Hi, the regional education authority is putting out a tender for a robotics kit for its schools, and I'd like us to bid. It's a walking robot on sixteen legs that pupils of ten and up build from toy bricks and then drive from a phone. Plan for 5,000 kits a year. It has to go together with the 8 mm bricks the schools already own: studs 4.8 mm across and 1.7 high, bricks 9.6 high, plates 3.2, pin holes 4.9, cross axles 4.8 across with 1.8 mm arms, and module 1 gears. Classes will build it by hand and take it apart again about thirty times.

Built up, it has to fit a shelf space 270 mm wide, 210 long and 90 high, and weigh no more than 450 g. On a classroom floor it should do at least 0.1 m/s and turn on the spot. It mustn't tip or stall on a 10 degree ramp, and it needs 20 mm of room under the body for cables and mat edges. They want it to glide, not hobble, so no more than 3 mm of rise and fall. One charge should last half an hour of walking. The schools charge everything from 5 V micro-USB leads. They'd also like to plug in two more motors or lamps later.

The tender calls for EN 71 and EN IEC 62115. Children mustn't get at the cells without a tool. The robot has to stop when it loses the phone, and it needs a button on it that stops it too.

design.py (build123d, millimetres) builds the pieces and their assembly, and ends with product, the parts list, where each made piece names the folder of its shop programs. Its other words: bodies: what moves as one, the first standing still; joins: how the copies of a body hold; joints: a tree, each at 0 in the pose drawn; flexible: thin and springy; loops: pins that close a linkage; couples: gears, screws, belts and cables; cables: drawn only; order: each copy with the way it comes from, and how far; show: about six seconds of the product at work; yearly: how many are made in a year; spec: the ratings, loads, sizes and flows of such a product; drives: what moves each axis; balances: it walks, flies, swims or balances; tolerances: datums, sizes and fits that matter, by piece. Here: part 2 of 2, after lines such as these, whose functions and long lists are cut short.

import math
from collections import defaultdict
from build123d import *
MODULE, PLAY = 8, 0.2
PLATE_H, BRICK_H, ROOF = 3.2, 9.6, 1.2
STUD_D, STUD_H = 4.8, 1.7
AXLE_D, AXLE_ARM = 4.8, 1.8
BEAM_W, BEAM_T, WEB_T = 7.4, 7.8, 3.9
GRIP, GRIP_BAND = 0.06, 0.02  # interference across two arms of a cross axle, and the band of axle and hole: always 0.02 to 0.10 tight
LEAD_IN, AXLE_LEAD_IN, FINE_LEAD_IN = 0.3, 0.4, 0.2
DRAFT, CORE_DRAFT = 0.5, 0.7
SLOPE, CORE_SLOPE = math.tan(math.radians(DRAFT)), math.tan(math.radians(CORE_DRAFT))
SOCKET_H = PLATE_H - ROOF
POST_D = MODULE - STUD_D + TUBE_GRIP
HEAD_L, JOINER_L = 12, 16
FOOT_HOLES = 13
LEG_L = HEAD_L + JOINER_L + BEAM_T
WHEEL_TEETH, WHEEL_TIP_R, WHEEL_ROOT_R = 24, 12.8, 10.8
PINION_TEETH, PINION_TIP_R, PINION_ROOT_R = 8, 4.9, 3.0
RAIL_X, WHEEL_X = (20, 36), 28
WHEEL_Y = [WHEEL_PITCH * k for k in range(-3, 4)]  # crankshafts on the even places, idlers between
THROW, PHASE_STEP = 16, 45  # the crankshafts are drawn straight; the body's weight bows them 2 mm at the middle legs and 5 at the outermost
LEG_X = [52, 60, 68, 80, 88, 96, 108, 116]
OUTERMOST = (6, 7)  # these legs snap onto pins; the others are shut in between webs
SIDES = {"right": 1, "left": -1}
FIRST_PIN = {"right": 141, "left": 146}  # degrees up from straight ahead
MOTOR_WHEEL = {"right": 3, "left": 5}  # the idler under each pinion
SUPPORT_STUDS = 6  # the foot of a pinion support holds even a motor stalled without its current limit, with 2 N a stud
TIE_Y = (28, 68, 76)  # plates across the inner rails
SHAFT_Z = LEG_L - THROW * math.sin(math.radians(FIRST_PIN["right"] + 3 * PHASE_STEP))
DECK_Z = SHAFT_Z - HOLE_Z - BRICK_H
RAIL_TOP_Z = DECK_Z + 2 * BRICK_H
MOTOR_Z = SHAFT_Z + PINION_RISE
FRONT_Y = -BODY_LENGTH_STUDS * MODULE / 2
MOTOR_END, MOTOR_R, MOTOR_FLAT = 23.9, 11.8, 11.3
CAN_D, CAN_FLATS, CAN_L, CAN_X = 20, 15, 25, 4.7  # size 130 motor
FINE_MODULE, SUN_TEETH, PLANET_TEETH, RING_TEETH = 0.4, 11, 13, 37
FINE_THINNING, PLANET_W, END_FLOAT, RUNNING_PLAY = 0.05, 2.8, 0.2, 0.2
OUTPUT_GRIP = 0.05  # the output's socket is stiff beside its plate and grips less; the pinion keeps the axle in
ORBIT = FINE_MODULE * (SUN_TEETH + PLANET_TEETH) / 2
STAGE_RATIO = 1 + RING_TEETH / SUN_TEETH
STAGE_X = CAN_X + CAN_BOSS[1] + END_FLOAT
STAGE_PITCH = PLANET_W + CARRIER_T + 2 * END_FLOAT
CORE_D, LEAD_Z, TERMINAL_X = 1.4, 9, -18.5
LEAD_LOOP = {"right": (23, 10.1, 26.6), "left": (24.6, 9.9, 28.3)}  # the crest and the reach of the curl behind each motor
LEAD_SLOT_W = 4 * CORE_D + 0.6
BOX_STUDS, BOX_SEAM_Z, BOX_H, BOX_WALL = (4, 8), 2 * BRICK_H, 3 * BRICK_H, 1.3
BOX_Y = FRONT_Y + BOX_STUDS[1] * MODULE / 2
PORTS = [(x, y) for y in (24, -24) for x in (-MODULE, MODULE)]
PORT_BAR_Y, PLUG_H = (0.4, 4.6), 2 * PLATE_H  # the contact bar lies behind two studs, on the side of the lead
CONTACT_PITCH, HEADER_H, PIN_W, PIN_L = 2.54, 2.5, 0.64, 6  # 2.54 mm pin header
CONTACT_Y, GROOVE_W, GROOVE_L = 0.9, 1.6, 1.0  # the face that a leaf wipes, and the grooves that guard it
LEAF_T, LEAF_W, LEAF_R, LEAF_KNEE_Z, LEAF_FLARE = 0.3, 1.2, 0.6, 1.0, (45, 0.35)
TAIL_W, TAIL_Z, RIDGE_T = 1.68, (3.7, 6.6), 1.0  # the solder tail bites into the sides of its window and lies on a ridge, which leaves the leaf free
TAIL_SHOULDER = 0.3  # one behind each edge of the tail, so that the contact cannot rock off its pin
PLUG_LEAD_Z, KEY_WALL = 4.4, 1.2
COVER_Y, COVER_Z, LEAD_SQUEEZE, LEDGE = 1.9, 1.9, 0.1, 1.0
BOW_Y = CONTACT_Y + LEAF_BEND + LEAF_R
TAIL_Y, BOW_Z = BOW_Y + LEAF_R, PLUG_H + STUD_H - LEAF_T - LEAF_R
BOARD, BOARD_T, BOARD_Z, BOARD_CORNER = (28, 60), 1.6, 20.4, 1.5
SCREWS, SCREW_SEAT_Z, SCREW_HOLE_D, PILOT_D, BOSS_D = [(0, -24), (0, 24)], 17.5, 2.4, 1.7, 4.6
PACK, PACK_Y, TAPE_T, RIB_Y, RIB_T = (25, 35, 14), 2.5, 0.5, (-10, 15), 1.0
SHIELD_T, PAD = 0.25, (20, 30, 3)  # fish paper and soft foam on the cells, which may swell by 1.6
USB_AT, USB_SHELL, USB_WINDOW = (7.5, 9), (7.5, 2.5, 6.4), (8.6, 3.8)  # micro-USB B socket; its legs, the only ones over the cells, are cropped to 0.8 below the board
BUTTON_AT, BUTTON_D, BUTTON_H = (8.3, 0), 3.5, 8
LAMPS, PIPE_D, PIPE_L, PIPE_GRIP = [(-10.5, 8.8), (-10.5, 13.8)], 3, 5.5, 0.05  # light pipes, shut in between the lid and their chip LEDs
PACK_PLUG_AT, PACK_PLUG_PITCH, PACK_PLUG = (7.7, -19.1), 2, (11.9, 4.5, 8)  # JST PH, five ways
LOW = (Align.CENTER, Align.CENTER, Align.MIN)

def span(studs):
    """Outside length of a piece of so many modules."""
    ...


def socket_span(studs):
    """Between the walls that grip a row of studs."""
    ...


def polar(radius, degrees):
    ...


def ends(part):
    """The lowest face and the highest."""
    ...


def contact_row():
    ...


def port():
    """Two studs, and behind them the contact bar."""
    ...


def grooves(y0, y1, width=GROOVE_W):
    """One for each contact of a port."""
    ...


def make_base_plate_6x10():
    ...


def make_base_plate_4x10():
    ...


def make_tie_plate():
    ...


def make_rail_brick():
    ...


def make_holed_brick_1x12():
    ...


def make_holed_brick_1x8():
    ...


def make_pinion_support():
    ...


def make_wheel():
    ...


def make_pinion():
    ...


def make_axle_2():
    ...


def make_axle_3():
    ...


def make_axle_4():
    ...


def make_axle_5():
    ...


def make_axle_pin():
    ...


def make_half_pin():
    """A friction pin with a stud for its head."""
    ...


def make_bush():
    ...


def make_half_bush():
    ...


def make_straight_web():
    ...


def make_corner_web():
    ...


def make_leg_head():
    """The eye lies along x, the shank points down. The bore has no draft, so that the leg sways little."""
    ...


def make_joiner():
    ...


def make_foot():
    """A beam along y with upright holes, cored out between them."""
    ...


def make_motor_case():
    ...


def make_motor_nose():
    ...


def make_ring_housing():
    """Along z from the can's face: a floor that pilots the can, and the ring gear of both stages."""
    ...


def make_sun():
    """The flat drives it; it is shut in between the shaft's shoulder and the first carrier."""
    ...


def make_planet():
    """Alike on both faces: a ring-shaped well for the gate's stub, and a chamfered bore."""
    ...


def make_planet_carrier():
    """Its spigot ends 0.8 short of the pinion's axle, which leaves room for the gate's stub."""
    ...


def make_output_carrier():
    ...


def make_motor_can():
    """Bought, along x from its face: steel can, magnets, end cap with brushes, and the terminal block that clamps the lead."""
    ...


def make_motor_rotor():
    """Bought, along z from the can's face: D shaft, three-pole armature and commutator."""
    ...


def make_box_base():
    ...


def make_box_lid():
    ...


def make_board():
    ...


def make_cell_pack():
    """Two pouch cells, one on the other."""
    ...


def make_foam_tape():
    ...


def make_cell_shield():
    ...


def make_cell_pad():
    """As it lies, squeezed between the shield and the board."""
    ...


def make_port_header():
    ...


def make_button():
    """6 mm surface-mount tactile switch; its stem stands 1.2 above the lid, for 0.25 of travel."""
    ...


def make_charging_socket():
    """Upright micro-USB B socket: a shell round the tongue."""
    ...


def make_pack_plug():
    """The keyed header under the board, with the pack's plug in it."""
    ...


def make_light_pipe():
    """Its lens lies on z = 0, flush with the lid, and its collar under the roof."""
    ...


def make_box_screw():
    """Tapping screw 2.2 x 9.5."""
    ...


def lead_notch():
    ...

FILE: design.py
def make_plug():
    """The front half is a socket for two studs. Its post and wall stop the port's bar, so the plug seats one way only."""
    inside, ceiling, key_y = socket_span(2), PLUG_H - ROOF, (socket_span(1) - MODULE + KEY_WALL) / 2
    with BuildPart() as saddle:
        extrude(Plane.XY.offset(BOW_Z) * grooves(TAIL_Y - RIDGE_T, TAIL_Y), amount=STUD_H)
        with Locations(Location((0, TAIL_Y - RIDGE_T / 2, BOW_Z), (0, 90, 0))):
            Cylinder(RIDGE_T / 2, inside, mode=Mode.SUBTRACT)
    with BuildPart() as plug:
        with BuildSketch():
            Rectangle(span(2), span(2))
        extrude(amount=PLUG_H, taper=DRAFT)
        chamfer(plug.edges().group_by(Axis.Z)[-1], 0.2)
        with BuildSketch() as sole:
            Rectangle(inside, inside)
            with Locations((0, key_y)):
                Rectangle(inside, KEY_WALL, mode=Mode.SUBTRACT)
        extrude(amount=SOCKET_H, mode=Mode.SUBTRACT)
        extrude(Plane.XY.offset(SOCKET_H) * sole.sketch, amount=ceiling - SOCKET_H, taper=DRAFT, mode=Mode.SUBTRACT)
        with Locations((0, -MODULE / 2, 0)):
            Cylinder(POST_D / 2, SOCKET_H, align=LOW)
        with Locations((0, -MODULE / 2, SOCKET_H)):
            Cone(POST_D / 2, POST_D / 2 + (ceiling - SOCKET_H) * SLOPE, ceiling - SOCKET_H, align=LOW)
        # Two ledges, to which the cover is welded
        with Locations((0, (COVER_Y + inside / 2) / 2, COVER_Z + ROOF)), GridLocations(inside - LEDGE, 0, 2, 1):
            Box(LEDGE + 0.1, LEDGE + 0.2, ceiling - COVER_Z - ROOF, align=LOW)
        extrude(Plane.XY.offset(PLUG_H) * port(), amount=STUD_H)
        chamfer(plug.edges().group_by(Axis.Z)[-1], LEAD_IN)
        # Each contact rides a round-topped ridge between two windows; the rear one is a T, whose shoulders hold the tail to the ridge
        for window in ((PORT_BAR_Y[0], TAIL_Y - RIDGE_T), (TAIL_Y, TAIL_Y + LEAF_T), (TAIL_Y, TAIL_Y + GROOVE_L, GROOVE_W - 2 * TAIL_SHOULDER)):
            extrude(Plane.XY.offset(ceiling) * grooves(*window), amount=ROOF + STUD_H, mode=Mode.SUBTRACT)
        add(saddle.part, mode=Mode.SUBTRACT)
        add(lead_notch(), mode=Mode.SUBTRACT)
    return plug.part


def make_plug_cover():
    """Shuts in the solder joints; its tongue lies in the notch, and squeezes the lead against the shell."""
    inside, jaw_z = socket_span(2), PLUG_LEAD_Z - CORE_D / 2 + LEAD_SQUEEZE / 2
    with BuildPart() as cover:
        with BuildSketch(Plane.XY.offset(COVER_Z)):
            with Locations((0, COVER_Y)):
                Rectangle(inside - PLAY, (inside - PLAY) / 2 - COVER_Y, align=(Align.CENTER, Align.MIN))
        extrude(amount=ROOF)
        with BuildSketch(Plane.XY.offset(COVER_Z)):
            with Locations((0, span(2) / 2 - 0.1)):
                Rectangle(LEAD_SLOT_W - PLAY, 1.8, align=(Align.CENTER, Align.MAX))
        extrude(amount=jaw_z - COVER_Z)
        chamfer(ends(cover)[1].edges().filter_by(Axis.X), LEAD_IN)
    return cover.part


def make_plug_contact():
    """A hairpin of strip, drawn free: its leaf wipes the port's pin below.
    Its bow is the contact for a plug stacked on top, and its tail takes one core."""
    bend_r = LEAF_R + LEAF_T / 2
    with BuildPart() as contact:
        with BuildSketch(Plane.YZ):
            with BuildLine():
                tail = Line((BOW_Y + bend_r, TAIL_Z[0]), (BOW_Y + bend_r, BOW_Z))
                bow = JernArc(tail @ 1, tail % 1, bend_r, 180)
                leaf = Line(bow @ 1, (BOW_Y - bend_r, LEAF_KNEE_Z))
                knee = JernArc(leaf @ 1, leaf % 1, bend_r, -LEAF_FLARE[0])
                Line(knee @ 1, knee @ 1 + (knee % 1) * LEAF_FLARE[1])
            trace(line_width=LEAF_T)
        extrude(amount=LEAF_W / 2, both=True)
        with Locations((0, TAIL_Y + LEAF_T / 2, TAIL_Z[0])):
            Box(TAIL_W, LEAF_T, TAIL_Z[1] - TAIL_Z[0], align=LOW)
    return contact.part


# ---------------------------------------------------------------- where each copy goes, what it joins, and when
places, bodies = defaultdict(list), defaultdict(list, frame=[])
joins, joints, loops, couples, drives, cables, order = [], [], [], [], [], [], []
UP, DOWN, X = (0, 0, 1), (0, 0, -1), (1, 0, 0)


def put(piece, place, body="frame"):
    places[piece].append(place)
    bodies[body].append(name := f"{piece}-{len(places[piece])}")
    return name


def join(how, one, *others):
    joins.extend([one, other, how] for other in others)


def step(copies, way=UP, travel=15):
    return {"put": [copies] if isinstance(copies, str) else list(copies), "from": way, "travel": travel}


def group(name, *steps):
    order.append({"group": name, "steps": list(steps)})
    return "@" + name


def hinge(name, on, moves, at):
    joints.append({"name": name, "type": "hinge", "on": on, "moves": moves, "at": list(at), "axis": X})


def geared(follows, drive, ratio, follower, driver, **more):
    couples.append({"follows": follows, "drive": drive, "ratio": ratio, "between": [follower, driver], **more})


def radial(radius, angle):
    """Across a shaft: angle 0 points ahead, 90 up."""
    ahead, up = polar(radius, angle)
    return Vector(0, -ahead, up)


def on_shaft(at, angle, way=-1):
    """Lays a piece's z along way * x, and its x toward the angle."""
    return Plane(at, x_dir=radial(1, angle), z_dir=(way, 0, 0)).location


def meshing(angle, teeth, toward, mate_teeth):
    """The angle of a tooth of the mate, which lies in the direction toward."""
    return toward + 180 + 180 / mate_teeth - (angle - toward) * teeth / mate_teeth


def course(lengths):
    """Middle and ends, along y, of pieces laid in a row from the front."""
    ends = [FRONT_Y + MODULE * sum(lengths[:k]) for k in range(len(lengths) + 1)]
    return [((a + b) / 2, a, b) for a, b in zip(ends, ends[1:])]


def under(row, y0, y1):
    """The copies of a row that lie under the stretch y0 to y1."""
    return [name for name, a, b in row if a < y1 and b > y0]


def lay_base():
    plates = [(put(f"Base plate {n}x10", Pos(0, y, DECK_Z - PLATE_H)), a, b) for n, (y, a, b) in zip((6, 6, 4, 4), course((6, 6, 4, 4)))]
    lower = {}
    for x in (hand * x for hand in SIDES.values() for x in RAIL_X):
        turn = 180 * (x in (-RAIL_X[0], RAIL_X[1]))  # the gated wall faces the gear slot
        lower[x] = [(put("Rail brick", Location((x, y, DECK_Z), (0, 0, turn))), a, b) for y, a, b in course((10, 10))]
        for name, a, b in lower[x]:
            join("press", name, *under(plates, a, b))
    order.extend(step(name) for row in (plates, *lower.values()) for name, *_ in row)
    return plates, lower


def wheel_angle(side, k):
    """Crank wheels point at their first pin; idlers mesh with the wheel ahead."""
    if k % 2:
        return meshing(wheel_angle(side, k - 1), WHEEL_TEETH, 180, WHEEL_TEETH)
    return FIRST_PIN[side] + PHASE_STEP * (k // 2 % 2)


def shaft_name(side, k):
    return f"{side} {'idler' if k % 2 else 'crank'} {k // 2 + 1}"


def lay_gear_row(side, lower):
    hand, upper, axles, wheels = SIDES[side], {}, [], []
    for x in (hand * x for x in RAIL_X):
        upper[x] = [(put(f"Holed brick 1x{n}", Pos(x, y, DECK_Z + BRICK_H)), a, b) for n, (y, a, b) in zip((12, 8), course((12, 8)))]
        for name, a, b in upper[x]:
            join("press", name, *under(lower[x], a, b))
    for k, y in enumerate(WHEEL_Y):
        shaft, modules, at = shaft_name(side, k), (4, 3, 5, 3)[k % 4], (hand * WHEEL_X, y, SHAFT_Z)
        middle = RAIL_X[0] + (modules - 1) * MODULE / 2
        axles.append(put(f"Axle {modules}", on_shaft((hand * middle, y, SHAFT_Z), wheel_angle(side, k), hand), shaft))
        wheels.append(put("Wheel", on_shaft(at, wheel_angle(side, k)), shaft))
        join("press", wheels[k], axles[k])
        hinge(shaft, "frame", shaft, at)
        if k:
            geared(shaft, shaft_name(side, k - 1), -1, wheels[k], wheels[k - 1])
    inner, outer = ([name for name, *_ in row] for row in upper.values())
    out = (hand, 0, 0)
    row = group(f"{side} gear row", *map(step, inner), step(axles, (-hand, 0, 0), 45), step(wheels[::2], out, 40), step(wheels[1::2], out, 40), *[step(name, out, 30) for name in outer])
    order.append(step(row, UP, 30))
    return upper, axles, wheels


def lay_battery_box(plates):
    here, board_top = Pos(0, BOX_Y, DECK_Z), BOARD_Z + BOARD_T
    base, lid = put("Box base", here), put("Box lid", here)
    tape, pack = put("Foam tape", here * Pos(0, PACK_Y, PLATE_H)), put("Cell pack", here * Pos(0, PACK_Y, PLATE_H + TAPE_T))
    pack_top = PLATE_H + TAPE_T + PACK[2]
    shield, pad = put("Cell shield", here * Pos(0, PACK_Y, pack_top)), put("Cell pad", here * Pos(0, PACK_Y, pack_top + SHIELD_T))
    board = put("Board", here * Pos(0, 0, BOARD_Z))
    headers = [put("Port header", here * Pos(x, y + CONTACT_Y + PIN_W / 2, board_top)) for x, y in PORTS]
    fitted = [*headers, put("Button", here * Pos(*BUTTON_AT, board_top)), put("Charging socket", here * Pos(*USB_AT, board_top))]
    pipes = [put("Light pipe", here * Pos(x, y, BOX_H)) for x, y in LAMPS]
    pack_plug = put("Pack plug", here * Pos(*PACK_PLUG_AT, BOARD_Z))
    screws = [put("Box screw", here * Location((x, y, SCREW_SEAT_Z), (180, 0, 0))) for x, y in SCREWS]
    join("glue", tape, base, pack)  # the tape's own adhesive
    join("glue", shield, pack, pad)  # both are self-adhesive
    join("press", lid, *pipes)
    join("solder", board, *fitted, pack_plug)
    join("press", base, *under(plates, FRONT_Y, 2 * BOX_Y - FRONT_Y))
    circuit = group("circuit", step(board), step(fitted), step(pack_plug, DOWN))
    top = group("lid", step(lid), step(pipes, DOWN))
    box = group("battery box", step(base), step(tape, UP, 25), step(pack, UP, 25), step(shield), step(pad), step(circuit), step(top), step(screws, DOWN, 30))
    order.append(step(box, UP, 35))
    # Two plus wires, the thermistor and two minus wires cross the box, so that the board lifts clear while plugged in
    mouth_z, face_y, y, start_x, bend = DECK_Z + BOARD_Z - PACK_PLUG[2], BOX_Y + PACK_Y - PACK[1] / 2, BOX_Y + PACK_PLUG_AT[1], -10, 3.5
    for k, colour in enumerate(("black", "black", "yellow", "red", "red")):
        x, z = PACK_PLUG_AT[0] + (k - 2) * PACK_PLUG_PITCH, mouth_z - bend - 1.1 * k
        through = [((start_x, face_y, z), (0, -1, 0)), ((start_x + face_y - y, y, z), X), ((x - mouth_z + z, y, z), X), ((x, y, mouth_z), UP)]
        cables.append({"d": 1, "finish": f"{colour} rubber", "through": [["frame", at, heading] for at, heading in through]})
    return lid


def lay_gearmotor(side, upper, wheels):
    """The gearmotor with its pinion and support. Gives the step that presses them onto the rails."""
    hand, k = SIDES[side], MOTOR_WHEEL[side]
    out, y = (hand, 0, 0), WHEEL_Y[k]
    here = Location((0, y, MOTOR_Z), (0, 0, 90 - 90 * hand))
    axis = lambda x: Vector(hand * x, y, MOTOR_Z)
    output, carrier, rotor = (f"{side} {name}" for name in ("output", "carrier", "rotor"))
    case, nose = put("Motor case", here), put("Motor nose", here)
    can, ring = put("Motor can", here * Pos(CAN_X, 0, 0)), put("Ring housing", on_shaft(axis(CAN_X), 0, hand))
    join("snap", nose, case)

    angle = meshing(wheel_angle(side, k), WHEEL_TEETH, 90, PINION_TEETH)
    shaft, pinion = (put(piece, on_shaft(axis(WHEEL_X), angle), output) for piece in ("Axle 3", "Pinion"))
    hinge(output, "frame", output, axis(WHEEL_X))
    geared(output, shaft_name(side, k), -WHEEL_TEETH / PINION_TEETH, pinion, wheels[k])

    # Two greased planetary stages, from the output back to the rotor
    stages = []
    for piece, body, x in (("Output carrier", output, STAGE_X + STAGE_PITCH), ("Planet carrier", carrier, STAGE_X)):
        plate, planets = put(piece, on_shaft(axis(x + PLANET_W + END_FLOAT), angle, hand), body), []
        for n in range(3):
            toward, name = angle + 120 * n, f"{body} planet {n + 1}"
            spin, at = toward * (1 - RING_TEETH / PLANET_TEETH), axis(x) + radial(ORBIT, toward)
            planets.append(put("Planet", on_shaft(at, spin, hand), name))
            hinge(name, body, name, at + Vector(out) * PLANET_W / 2)
            geared(name, body, -RING_TEETH / PLANET_TEETH, planets[n], ring, planet=True)
        angle = meshing(spin, PLANET_TEETH, toward + 180, SUN_TEETH)
        stages.append((plate, planets))
    (hub, late), (plate, early) = stages
    armature, sun = put("Motor rotor", on_shaft(axis(CAN_X), angle, hand), rotor), put("Sun", on_shaft(axis(STAGE_X), angle, hand), rotor)
    hinge(carrier, "frame", carrier, axis(STAGE_X + STAGE_PITCH))
    hinge(rotor, "frame", rotor, axis(CAN_X))
    geared(carrier, output, STAGE_RATIO, plate, late[0], planet=True)
    geared(rotor, carrier, STAGE_RATIO, sun, early[0], planet=True)
    join("press", shaft, hub, pinion)
    # At the crankshafts, after 57:1 and 61% efficiency: rated at 0.35 A, peak when this side stalls at the board's limit of 0.4 A
    drives.append({"joint": shaft_name(side, 0), "by": [can, armature], "rated": 0.1, "peak": 0.13, "speed": 540})

    support = put("Pinion support", Pos(hand * RAIL_X[1], y, RAIL_TOP_Z))
    for copy, x, studs in ((case, -hand * RAIL_X[0], 2), (nose, hand * RAIL_X[0], 2), (support, hand * RAIL_X[1], SUPPORT_STUDS)):
        join("press", copy, *under(upper[x], y - studs * MODULE / 2, y + studs * MODULE / 2))
    # The planets go onto their pins in the open and the ring over them. The ring lies in the nose before the case comes, so that the latch arms can duck
    back = (-hand, 0, 0)
    gears = group(f"{side} gear set", step(hub), *[step(copies, back) for copies in (late, plate, early, ring)])
    motor = group(f"{side} motor", step([can, armature]), step(sun, out))
    drive = group(f"{side} gearmotor", step(nose), step(gears, back, 30), step(motor, back), step(case, back, 45), *[step(copy, out, 25) for copy in (shaft, pinion, support)])
    return step(drive, UP, 30)


def lay_lead(side, lid):
    """The plug on its port, and the four cores from the motor's terminals to it. Gives the step that plugs it in."""
    hand, y = -SIDES[side], WHEEL_Y[MOTOR_WHEEL[side]]
    port_x, port_y = hand * MODULE, BOX_Y + PORTS[0][1]
    here = Pos(port_x, port_y, DECK_Z + BOX_H)
    plug, cover = put("Plug", here), put("Plug cover", here)
    contacts = [put("Plug contact", here * at) for at in contact_row().local_locations]
    join("press", plug, lid, *contacts)
    join("weld", plug, cover)  # ultrasonic, once the cores are soldered to the tails
    way = -hand  # both leads turn toward the gap between the motors
    top, well, bend = MOTOR_Z + LEAD_Z, DECK_Z + 7, 4.6
    plug_z, drop_y = DECK_Z + BOX_H + PLUG_LEAD_Z, -MOTOR_FLAT - 1.6
    crest_x, crest_z, bulge_x = LEAD_LOOP[side]
    path = [  # point, direction, and the way across the ribbon
        ((-hand * TERMINAL_X, y, top), (hand, 0, 0), (0, way, 0)),
        ((hand * crest_x, y, MOTOR_Z + crest_z), (hand, 0, 0), (0, way, 0)),
        ((hand * bulge_x, y + way * 3, MOTOR_Z + crest_z - 4.5), (0, way * 0.7, -0.7), (0, way * 0.7, 0.7)),
        ((hand * 25, y + way * 11.5, MOTOR_Z + 2), (-hand * 0.35, way, -0.15), (0, way * 0.15, 1)),
        ((hand * 17, y + way * 17, MOTOR_Z + 1), (-hand, way * 0.2, -0.15), (0, way * 0.7, 0.7)),
        ((port_x, 17, DECK_Z + 16), DOWN, (hand * 0.7, way * 0.7, 0)),
        ((port_x, 8, well), (0, -1, 0), (hand, 0, 0)),
        ((port_x, drop_y + bend, well), (0, -1, 0), (hand, 0, 0)),
        ((port_x, drop_y, well + bend), UP, (hand, 0, 0)),
        ((port_x, drop_y, plug_z - bend), UP, (hand, 0, 0)),
        ((port_x, drop_y - bend, plug_z), (0, -1, 0), (hand, 0, 0)),
    ]
    for core in range(4):
        through = [["frame", list(Vector(at) + Vector(across).normalized() * (core - 1.5) * CORE_D), heading] for at, heading, across in path]
        # Inside the plug the cores fan out to their contacts
        x, fan, run = port_x + hand * (core - 1.5) * CONTACT_PITCH, hand * (core - 1.5) * (CONTACT_PITCH - CORE_D), socket_span(2) / 2 - TAIL_Y - LEAF_T
        through.append(["frame", [x - fan, port_y + socket_span(2) / 2, plug_z], (0, -1, 0)])
        through.append(["frame", [x, port_y + TAIL_Y + LEAF_T, plug_z], (2 * fan * run, fan**2 - run**2, 0)])
        cables.append({"d": CORE_D, "finish": "black rubber", "through": through})
    return step(group(f"{side} plug", step(plug), step(contacts), step(cover, DOWN)))


def lay_leg(name, at):
    """A foot and two uprights, hanging from its front pivot at."""
    length = (FOOT_HOLES - 1) * MODULE
    foot = put("Foot", Pos(at) * Pos(0, length / 2, BEAM_T / 2 - LEG_L), name)
    tops = [Pos(at) * Pos(0, y, 0) for y in (0, length)]
    pins = [put("Axle pin", top * Location((0, 0, -HEAD_L - JOINER_L), (180, 0, 0)), name) for top in tops]
    joiners = [put("Joiner", top * Pos(0, 0, -HEAD_L - JOINER_L / 2), name) for top in tops]
    axles = [put("Axle 2", top * Pos(0, 0, -HEAD_L), name) for top in tops]
    heads = [put("Leg head", top, name) for top in tops]
    for pin, joiner, rod, head in zip(pins, joiners, axles, heads):
        join("snap", pin, foot)
        join("press", joiner, pin, rod)
        join("press", head, rod)
    return heads, group(name, step(foot), step(pins), step(joiners), step(axles), step(heads))


# The stack inboard of each leg, from the body outward. "last" and "next" are straight webs on the crank pin before
# and after the stack, "corner" is an L web on both. A half pin ties the two webs that are given by their places, its stud on the first.
STACKS = [
    (("next", "next"), None),
    (("bush", "next", "next"), None),
    (("corner", "corner"), None),
    (("last", "corner", "next"), (1, 2)),
    (("last", "corner", "next"), (1, 2)),
    (("corner", "corner"), None),
    (("last", "corner", "half bush"), (1, 0)),
    (("last", "corner", "half bush"), (1, 0)),
]


def lay_stack(side, n, k, inner_pin):
    """On the crankshaft of wheel k: the stack inboard of leg n, and that leg's crank pin. Gives the pin, and the order."""
    hand, shaft, (kinds, tied) = SIDES[side], shaft_name(side, k), STACKS[n]
    angle = FIRST_PIN[side] + PHASE_STEP * n
    at = lambda x, radius=0, toward=angle: Vector(hand * x, WHEEL_Y[k], SHAFT_Z) + radial(radius, toward)
    widths = [BEAM_T if kind == "bush" else WEB_T for kind in kinds]
    start = LEG_X[n - 2] + MODULE / 2 if n > 1 else RAIL_X[1] + MODULE / 2
    face = (start + LEG_X[n] - MODULE / 2 - sum(widths)) / 2
    middles = [face + sum(widths[:i]) + width / 2 for i, width in enumerate(widths)]
    if n in OUTERMOST:
        pin = put("Axle pin", on_shaft(at(LEG_X[n] - BEAM_T / 2, THROW), angle, hand), shaft)
    else:
        pin = put("Axle 3", on_shaft(at(LEG_X[n], THROW), angle), shaft)
    stack = []
    for kind, x in zip(kinds, middles):
        piece = {"corner": "Corner web", "bush": "Bush", "half bush": "Half bush"}.get(kind, "Straight web")
        copy = put(piece, on_shaft(at(x, THROW * (kind == "half bush")), angle - 90 * (kind in ("last", "corner"))), shaft)
        stack.append(copy)
        if kind in ("last", "corner", "bush") or n < 2:
            join("press", copy, inner_pin)
        if kind in ("next", "corner", "half bush"):
            join("press", copy, pin)
    if tied:
        first, second = tied
        way = second - first
        toward = angle - 90 * (kinds[second] == "last")
        half_pin = put("Half pin", on_shaft(at(middles[first] - way * WEB_T / 2, THROW / 2, toward), toward, hand * way), shaft)
        join("press", half_pin, stack[first])
        join("snap", half_pin, stack[second])
        if way > 0:
            stack[first] = group(f"{shaft} web {n + 1}", step(stack[first]), step(half_pin, (-hand, 0, 0)))
        else:
            stack.append(half_pin)
    return pin, [*stack, pin]


def lay_bank(side, axles):
    hand = SIDES[side]
    out, pins = (hand, 0, 0), dict(enumerate(axles))
    for n, x in enumerate(LEG_X):
        front, rear = 2 * (n % 2), 2 * (n % 2) + 4
        pins[front], ahead = lay_stack(side, n, front, pins[front])
        pins[rear], behind = lay_stack(side, n, rear, pins[rear])
        for pair in zip(ahead, behind):
            order.extend([step(copy, out, 25) for copy in pair] if pair[0].startswith("@") else [step(pair, out, 25)])
        name = f"{side} leg {n + 1}"
        pivots = [Vector(hand * x, WHEEL_Y[k], SHAFT_Z) + radial(THROW, FIRST_PIN[side] + PHASE_STEP * n) for k in (front, rear)]
        heads, leg = lay_leg(name, pivots[0])
        order.append(step(leg, out, 25))
        if n in OUTERMOST:
            for head, k in zip(heads, (front, rear)):
                join("snap", head, pins[k])
        hinge(name, shaft_name(side, front), name, pivots[0])
        loops.append({"between": [name, shaft_name(side, rear)], "at": list(pivots[1]), "axis": X})


def lay_out():
    plates, lower = lay_base()
    rows = {side: lay_gear_row(side, lower) for side in SIDES}
    upper = {x: row for rails, *_ in rows.values() for x, row in rails.items()}
    lid = lay_battery_box(plates)
    ties = [put("Tie plate", Location((0, y, RAIL_TOP_Z), (0, 0, 180 * (k % 2)))) for k, y in enumerate(TIE_Y)]  # gated edges face apart
    for tie, y in zip(ties, TIE_Y):
        join("press", tie, *under(upper[RAIL_X[0]] + upper[-RAIL_X[0]], y - 1, y + 1))
    order.extend(map(step, ties))
    motors = {side: lay_gearmotor(side, upper, wheels) for side, (*_, wheels) in rows.items()}
    plugs = {side: lay_lead(side, lid) for side in SIDES}
    # Both leads are laid in the well between the rails and plugged in before the right gearmotor bridges them
    order.extend((motors["left"], plugs["left"], plugs["right"], motors["right"]))
    for side, (_, axles, _) in rows.items():
        lay_bank(side, axles)


def copies(piece, shape):
    return [place * shape for place in places[piece]]


lay_out()

if __name__ == "__main__":
    assembly = Compound(children=[
        *copies("Base plate 6x10", make_base_plate_6x10()),  # Base plate 6x10
        *copies("Base plate 4x10", make_base_plate_4x10()),  # Base plate 4x10
        *copies("Rail brick", make_rail_brick()),  # Rail brick
        *copies("Holed brick 1x12", make_holed_brick_1x12()),  # Holed brick 1x12
        *copies("Holed brick 1x8", make_holed_brick_1x8()),  # Holed brick 1x8
        *copies("Tie plate", make_tie_plate()),  # Tie plate
        *copies("Pinion support", make_pinion_support()),  # Pinion support
        *copies("Wheel", make_wheel()),  # Wheel
        *copies("Pinion", make_pinion()),  # Pinion
        *copies("Axle 2", make_axle_2()),  # Axle 2
        *copies("Axle 3", make_axle_3()),  # Axle 3
        *copies("Axle 4", make_axle_4()),  # Axle 4
        *copies("Axle 5", make_axle_5()),  # Axle 5
        *copies("Axle pin", make_axle_pin()),  # Axle pin
        *copies("Half pin", make_half_pin()),  # Half pin
        *copies("Bush", make_bush()),  # Bush
        *copies("Half bush", make_half_bush()),  # Half bush
        *copies("Straight web", make_straight_web()),  # Straight web
        *copies("Corner web", make_corner_web()),  # Corner web
        *copies("Leg head", make_leg_head()),  # Leg head
        *copies("Joiner", make_joiner()),  # Joiner
        *copies("Foot", make_foot()),  # Foot
        *copies("Motor case", make_motor_case()),  # Motor case
        *copies("Motor nose", make_motor_nose()),  # Motor nose
        *copies("Ring housing", make_ring_housing()),  # Ring housing
        *copies("Sun", make_sun()),  # Sun
        *copies("Planet", make_planet()),  # Planet
        *copies("Planet carrier", make_planet_carrier()),  # Planet carrier
        *copies("Output carrier", make_output_carrier()),  # Output carrier
        *copies("Motor can", make_motor_can()),  # Motor can
        *copies("Motor rotor", make_motor_rotor()),  # Motor rotor
        *copies("Box base", make_box_base()),  # Box base
        *copies("Box lid", make_box_lid()),  # Box lid
        *copies("Board", make_board()),  # Board
        *copies("Cell pack", make_cell_pack()),  # Cell pack
        *copies("Foam tape", make_foam_tape()),  # Foam tape
        *copies("Cell shield", make_cell_shield()),  # Cell shield
        *copies("Cell pad", make_cell_pad()),  # Cell pad
        *copies("Port header", make_port_header()),  # Port header
        *copies("Button", make_button()),  # Button
        *copies("Charging socket", make_charging_socket()),  # Charging socket
        *copies("Pack plug", make_pack_plug()),  # Pack plug
        *copies("Light pipe", make_light_pipe()),  # Light pipe
        *copies("Box screw", make_box_screw()),  # Box screw
        *copies("Plug", make_plug()),  # Plug
        *copies("Plug cover", make_plug_cover()),  # Plug cover
        *copies("Plug contact", make_plug_contact()),  # Plug contact
    ])

LIGHT, DARK, BLACK = "#a3aab4 plastic", "#50575f plastic", "#1b222a plastic"
ACETAL = "acetal (POM)"
MOULDED = {
    "Base plate 6x10": ("ABS", "#2b333b plastic"), "Base plate 4x10": ("ABS", "#2b333b plastic"),
    "Rail brick": ("ABS", DARK), "Holed brick 1x12": ("ABS", DARK), "Holed brick 1x8": ("ABS", DARK),
    "Tie plate": ("ABS", DARK), "Pinion support": ("ABS", DARK), "Wheel": (ACETAL, DARK), "Pinion": ("PA6", DARK),
    "Axle 2": (ACETAL, BLACK), "Axle 3": (ACETAL, LIGHT), "Axle 4": (ACETAL, BLACK), "Axle 5": (ACETAL, LIGHT),
    "Axle pin": (ACETAL, LIGHT), "Half pin": (ACETAL, DARK), "Bush": ("ABS", LIGHT), "Half bush": ("ABS", "#b4b6b0 plastic"),
    "Straight web": ("ABS", LIGHT), "Corner web": ("ABS", LIGHT), "Leg head": ("ABS", LIGHT), "Joiner": ("ABS", LIGHT), "Foot": ("ABS", LIGHT),
    "Motor case": ("ABS", LIGHT), "Motor nose": ("ABS", DARK), "Ring housing": (ACETAL, "white plastic"),
    "Sun": (ACETAL, "white plastic"), "Planet": ("PA6", "white plastic"),
    "Planet carrier": (ACETAL, "orange plastic"), "Output carrier": (ACETAL, "orange plastic"),
    "Box base": ("ABS", BLACK), "Box lid": ("ABS", BLACK), "Plug": ("ABS", DARK), "Plug cover": ("ABS", DARK),
}
# A point on the face that grips, for each cross axle and cross hole
TIP, JAW = AXLE_D / 2, (AXLE_D - GRIP) / 2
GRIPS = {
    **{f"Axle {n}": [(TIP, 0, 0)] for n in (2, 3, 4, 5)}, "Axle pin": [(TIP, 0, -MODULE / 2)],
    **{name: [(JAW, 0, 0)] for name in ("Wheel", "Pinion", "Joiner", "Bush", "Half bush")},
    "Straight web": [(0, JAW, 0), (THROW, JAW, 0)], "Corner web": [(0, JAW, 0), (THROW, JAW, 0), (JAW, THROW, 0)],
    "Leg head": [(JAW, 0, MODULE / 2 - HEAD_L)], "Output carrier": [(TIP - OUTPUT_GRIP / 2, 0, MODULE / 2)],
}
MOTOR = "brushed DC motor size 130, 9 V 1.6 W, 7600 rpm, 0.85 A stalled, with D shaft, thermal protector and suppression capacitor"

product = {
    "name": "Brick-built sixteen-legged walking robot (toy kit)",
    "yearly": 5000,
    "pieces": {
        **{name: {"folder": name.lower().replace(" ", "_"), "material": material, "finish": finish} for name, (material, finish) in MOULDED.items()},
        "Plug contact": {"folder": "plug_contact", "material": "phosphor bronze", "finish": "nickel", "flexible": True},
        "Board": {"folder": "board", "material": "FR4", "finish": "green"},
        "Motor can": {"bought": MOTOR, "material": "steel", "finish": "zinc steel", "grams": 11},
        "Motor rotor": {"bought": MOTOR, "material": "steel", "finish": "copper", "grams": 6},
        "Cell pack": {"bought": "lithium polymer battery pack 3.7 V 1.2 Ah, two 702535 pouch cells rated 3C lasting, with 4 A protection circuit and 10k thermistor", "finish": "aluminium", "grams": 28},
        "Foam tape": {"bought": "double-sided foam tape 20 x 25 x 0.5", "material": "foam", "finish": "white", "grams": 0.1},
        "Cell shield": {"bought": "self-adhesive fish paper 25 x 35 x 0.25", "material": "card", "finish": "dark green", "grams": 0.3},
        "Cell pad": {"bought": "self-adhesive soft polyurethane foam pad {} x {} x {}".format(*PAD), "material": "foam", "finish": "dark grey", "grams": 0.1},
        "Port header": {"bought": "pin header 1 x 4, 2.54 mm, 3 A", "finish": "nickel", "grams": 0.3},
        "Button": {"bought": "tactile switch 6 x 6 x 8, surface mount", "finish": "black plastic", "grams": 0.3},
        "Charging socket": {"bought": "micro-USB B socket, upright, 5 V 1.8 A", "finish": "chrome", "grams": 0.4},
        "Pack plug": {"bought": "JST PH connector, 5 ways, 2 A a way", "finish": "white plastic", "grams": 0.5},
        "Light pipe": {"bought": "rear-mounted light pipe 3 x 5.5, with collar", "material": "PC", "finish": "clear", "grams": 0.1},
        "Box screw": {"bought": "TAPPING 2.2x9.5"},
    },
    "bodies": dict(bodies),
    "joins": joins,
    "joints": joints,
    "loops": loops,
    "couples": couples,
    "drives": drives,
    "balances": True,  # it walks, and stands without power at every crank angle
    # Rails:
    #   3.7 V, 3.3 A at most: the cell pack, 1.2 Ah and 3.6 A lasting, through two plus and two minus wires to J1 and the 4 A fuse F1
    #   9 V, 0.7 A at rated torque: step-up converter U2, from the pack, for the bridges; it gives 1.15 A, which feeds both motors stalled at their limit.
    #     The suppressor D5 takes what slowing motors feed back, and holds the rail under 12.5 V
    #   9 V, 0.5 A: the supply pin of the four ports, through the switch Q1 and the resettable fuse F2; dead while the box is off
    #   3.3 V, 15 mA: regulator U3, from the pack, for the radio controller U1 and the lamps
    #   5 V, 250 mA: the USB socket J6, for the charger U6
    # Each motor, limited to 0.4 A by a sense resistor: one bridge of U4 (1 A, on a thermal pad), a rear port (J2 right, J3 left), its plug and its four-core lead.
    # U5 drives the two spare front ports. The charger and U1 both read the pack's thermistor on the yellow wire.
    # The button holds U1 in reset, which shuts off converter, bridges and Q1 whatever the firmware does. U1 shuts them off too
    # on loss of the radio link, a fault of a bridge, or cells over 50 C. There is no brake, encoder or fan.
    "cables": cables,
    "order": order,
    "show": [
        {"move": {"right crank 1": 720, "left crank 1": 720}, "seconds": 3, "steady": True},
        {"move": {"right crank 1": 1080, "left crank 1": 360}, "seconds": 1.5, "steady": True},
        {"move": {"right crank 1": 720, "left crank 1": 0}, "seconds": 1.5, "steady": True},
    ],
    "tolerances": {name: {"features": [{"at": list(at), "size": [-GRIP_BAND, GRIP_BAND]} for at in points]} for name, points in GRIPS.items()},
    "spec": {"size": [240, None, 80], "grams": 400},
}
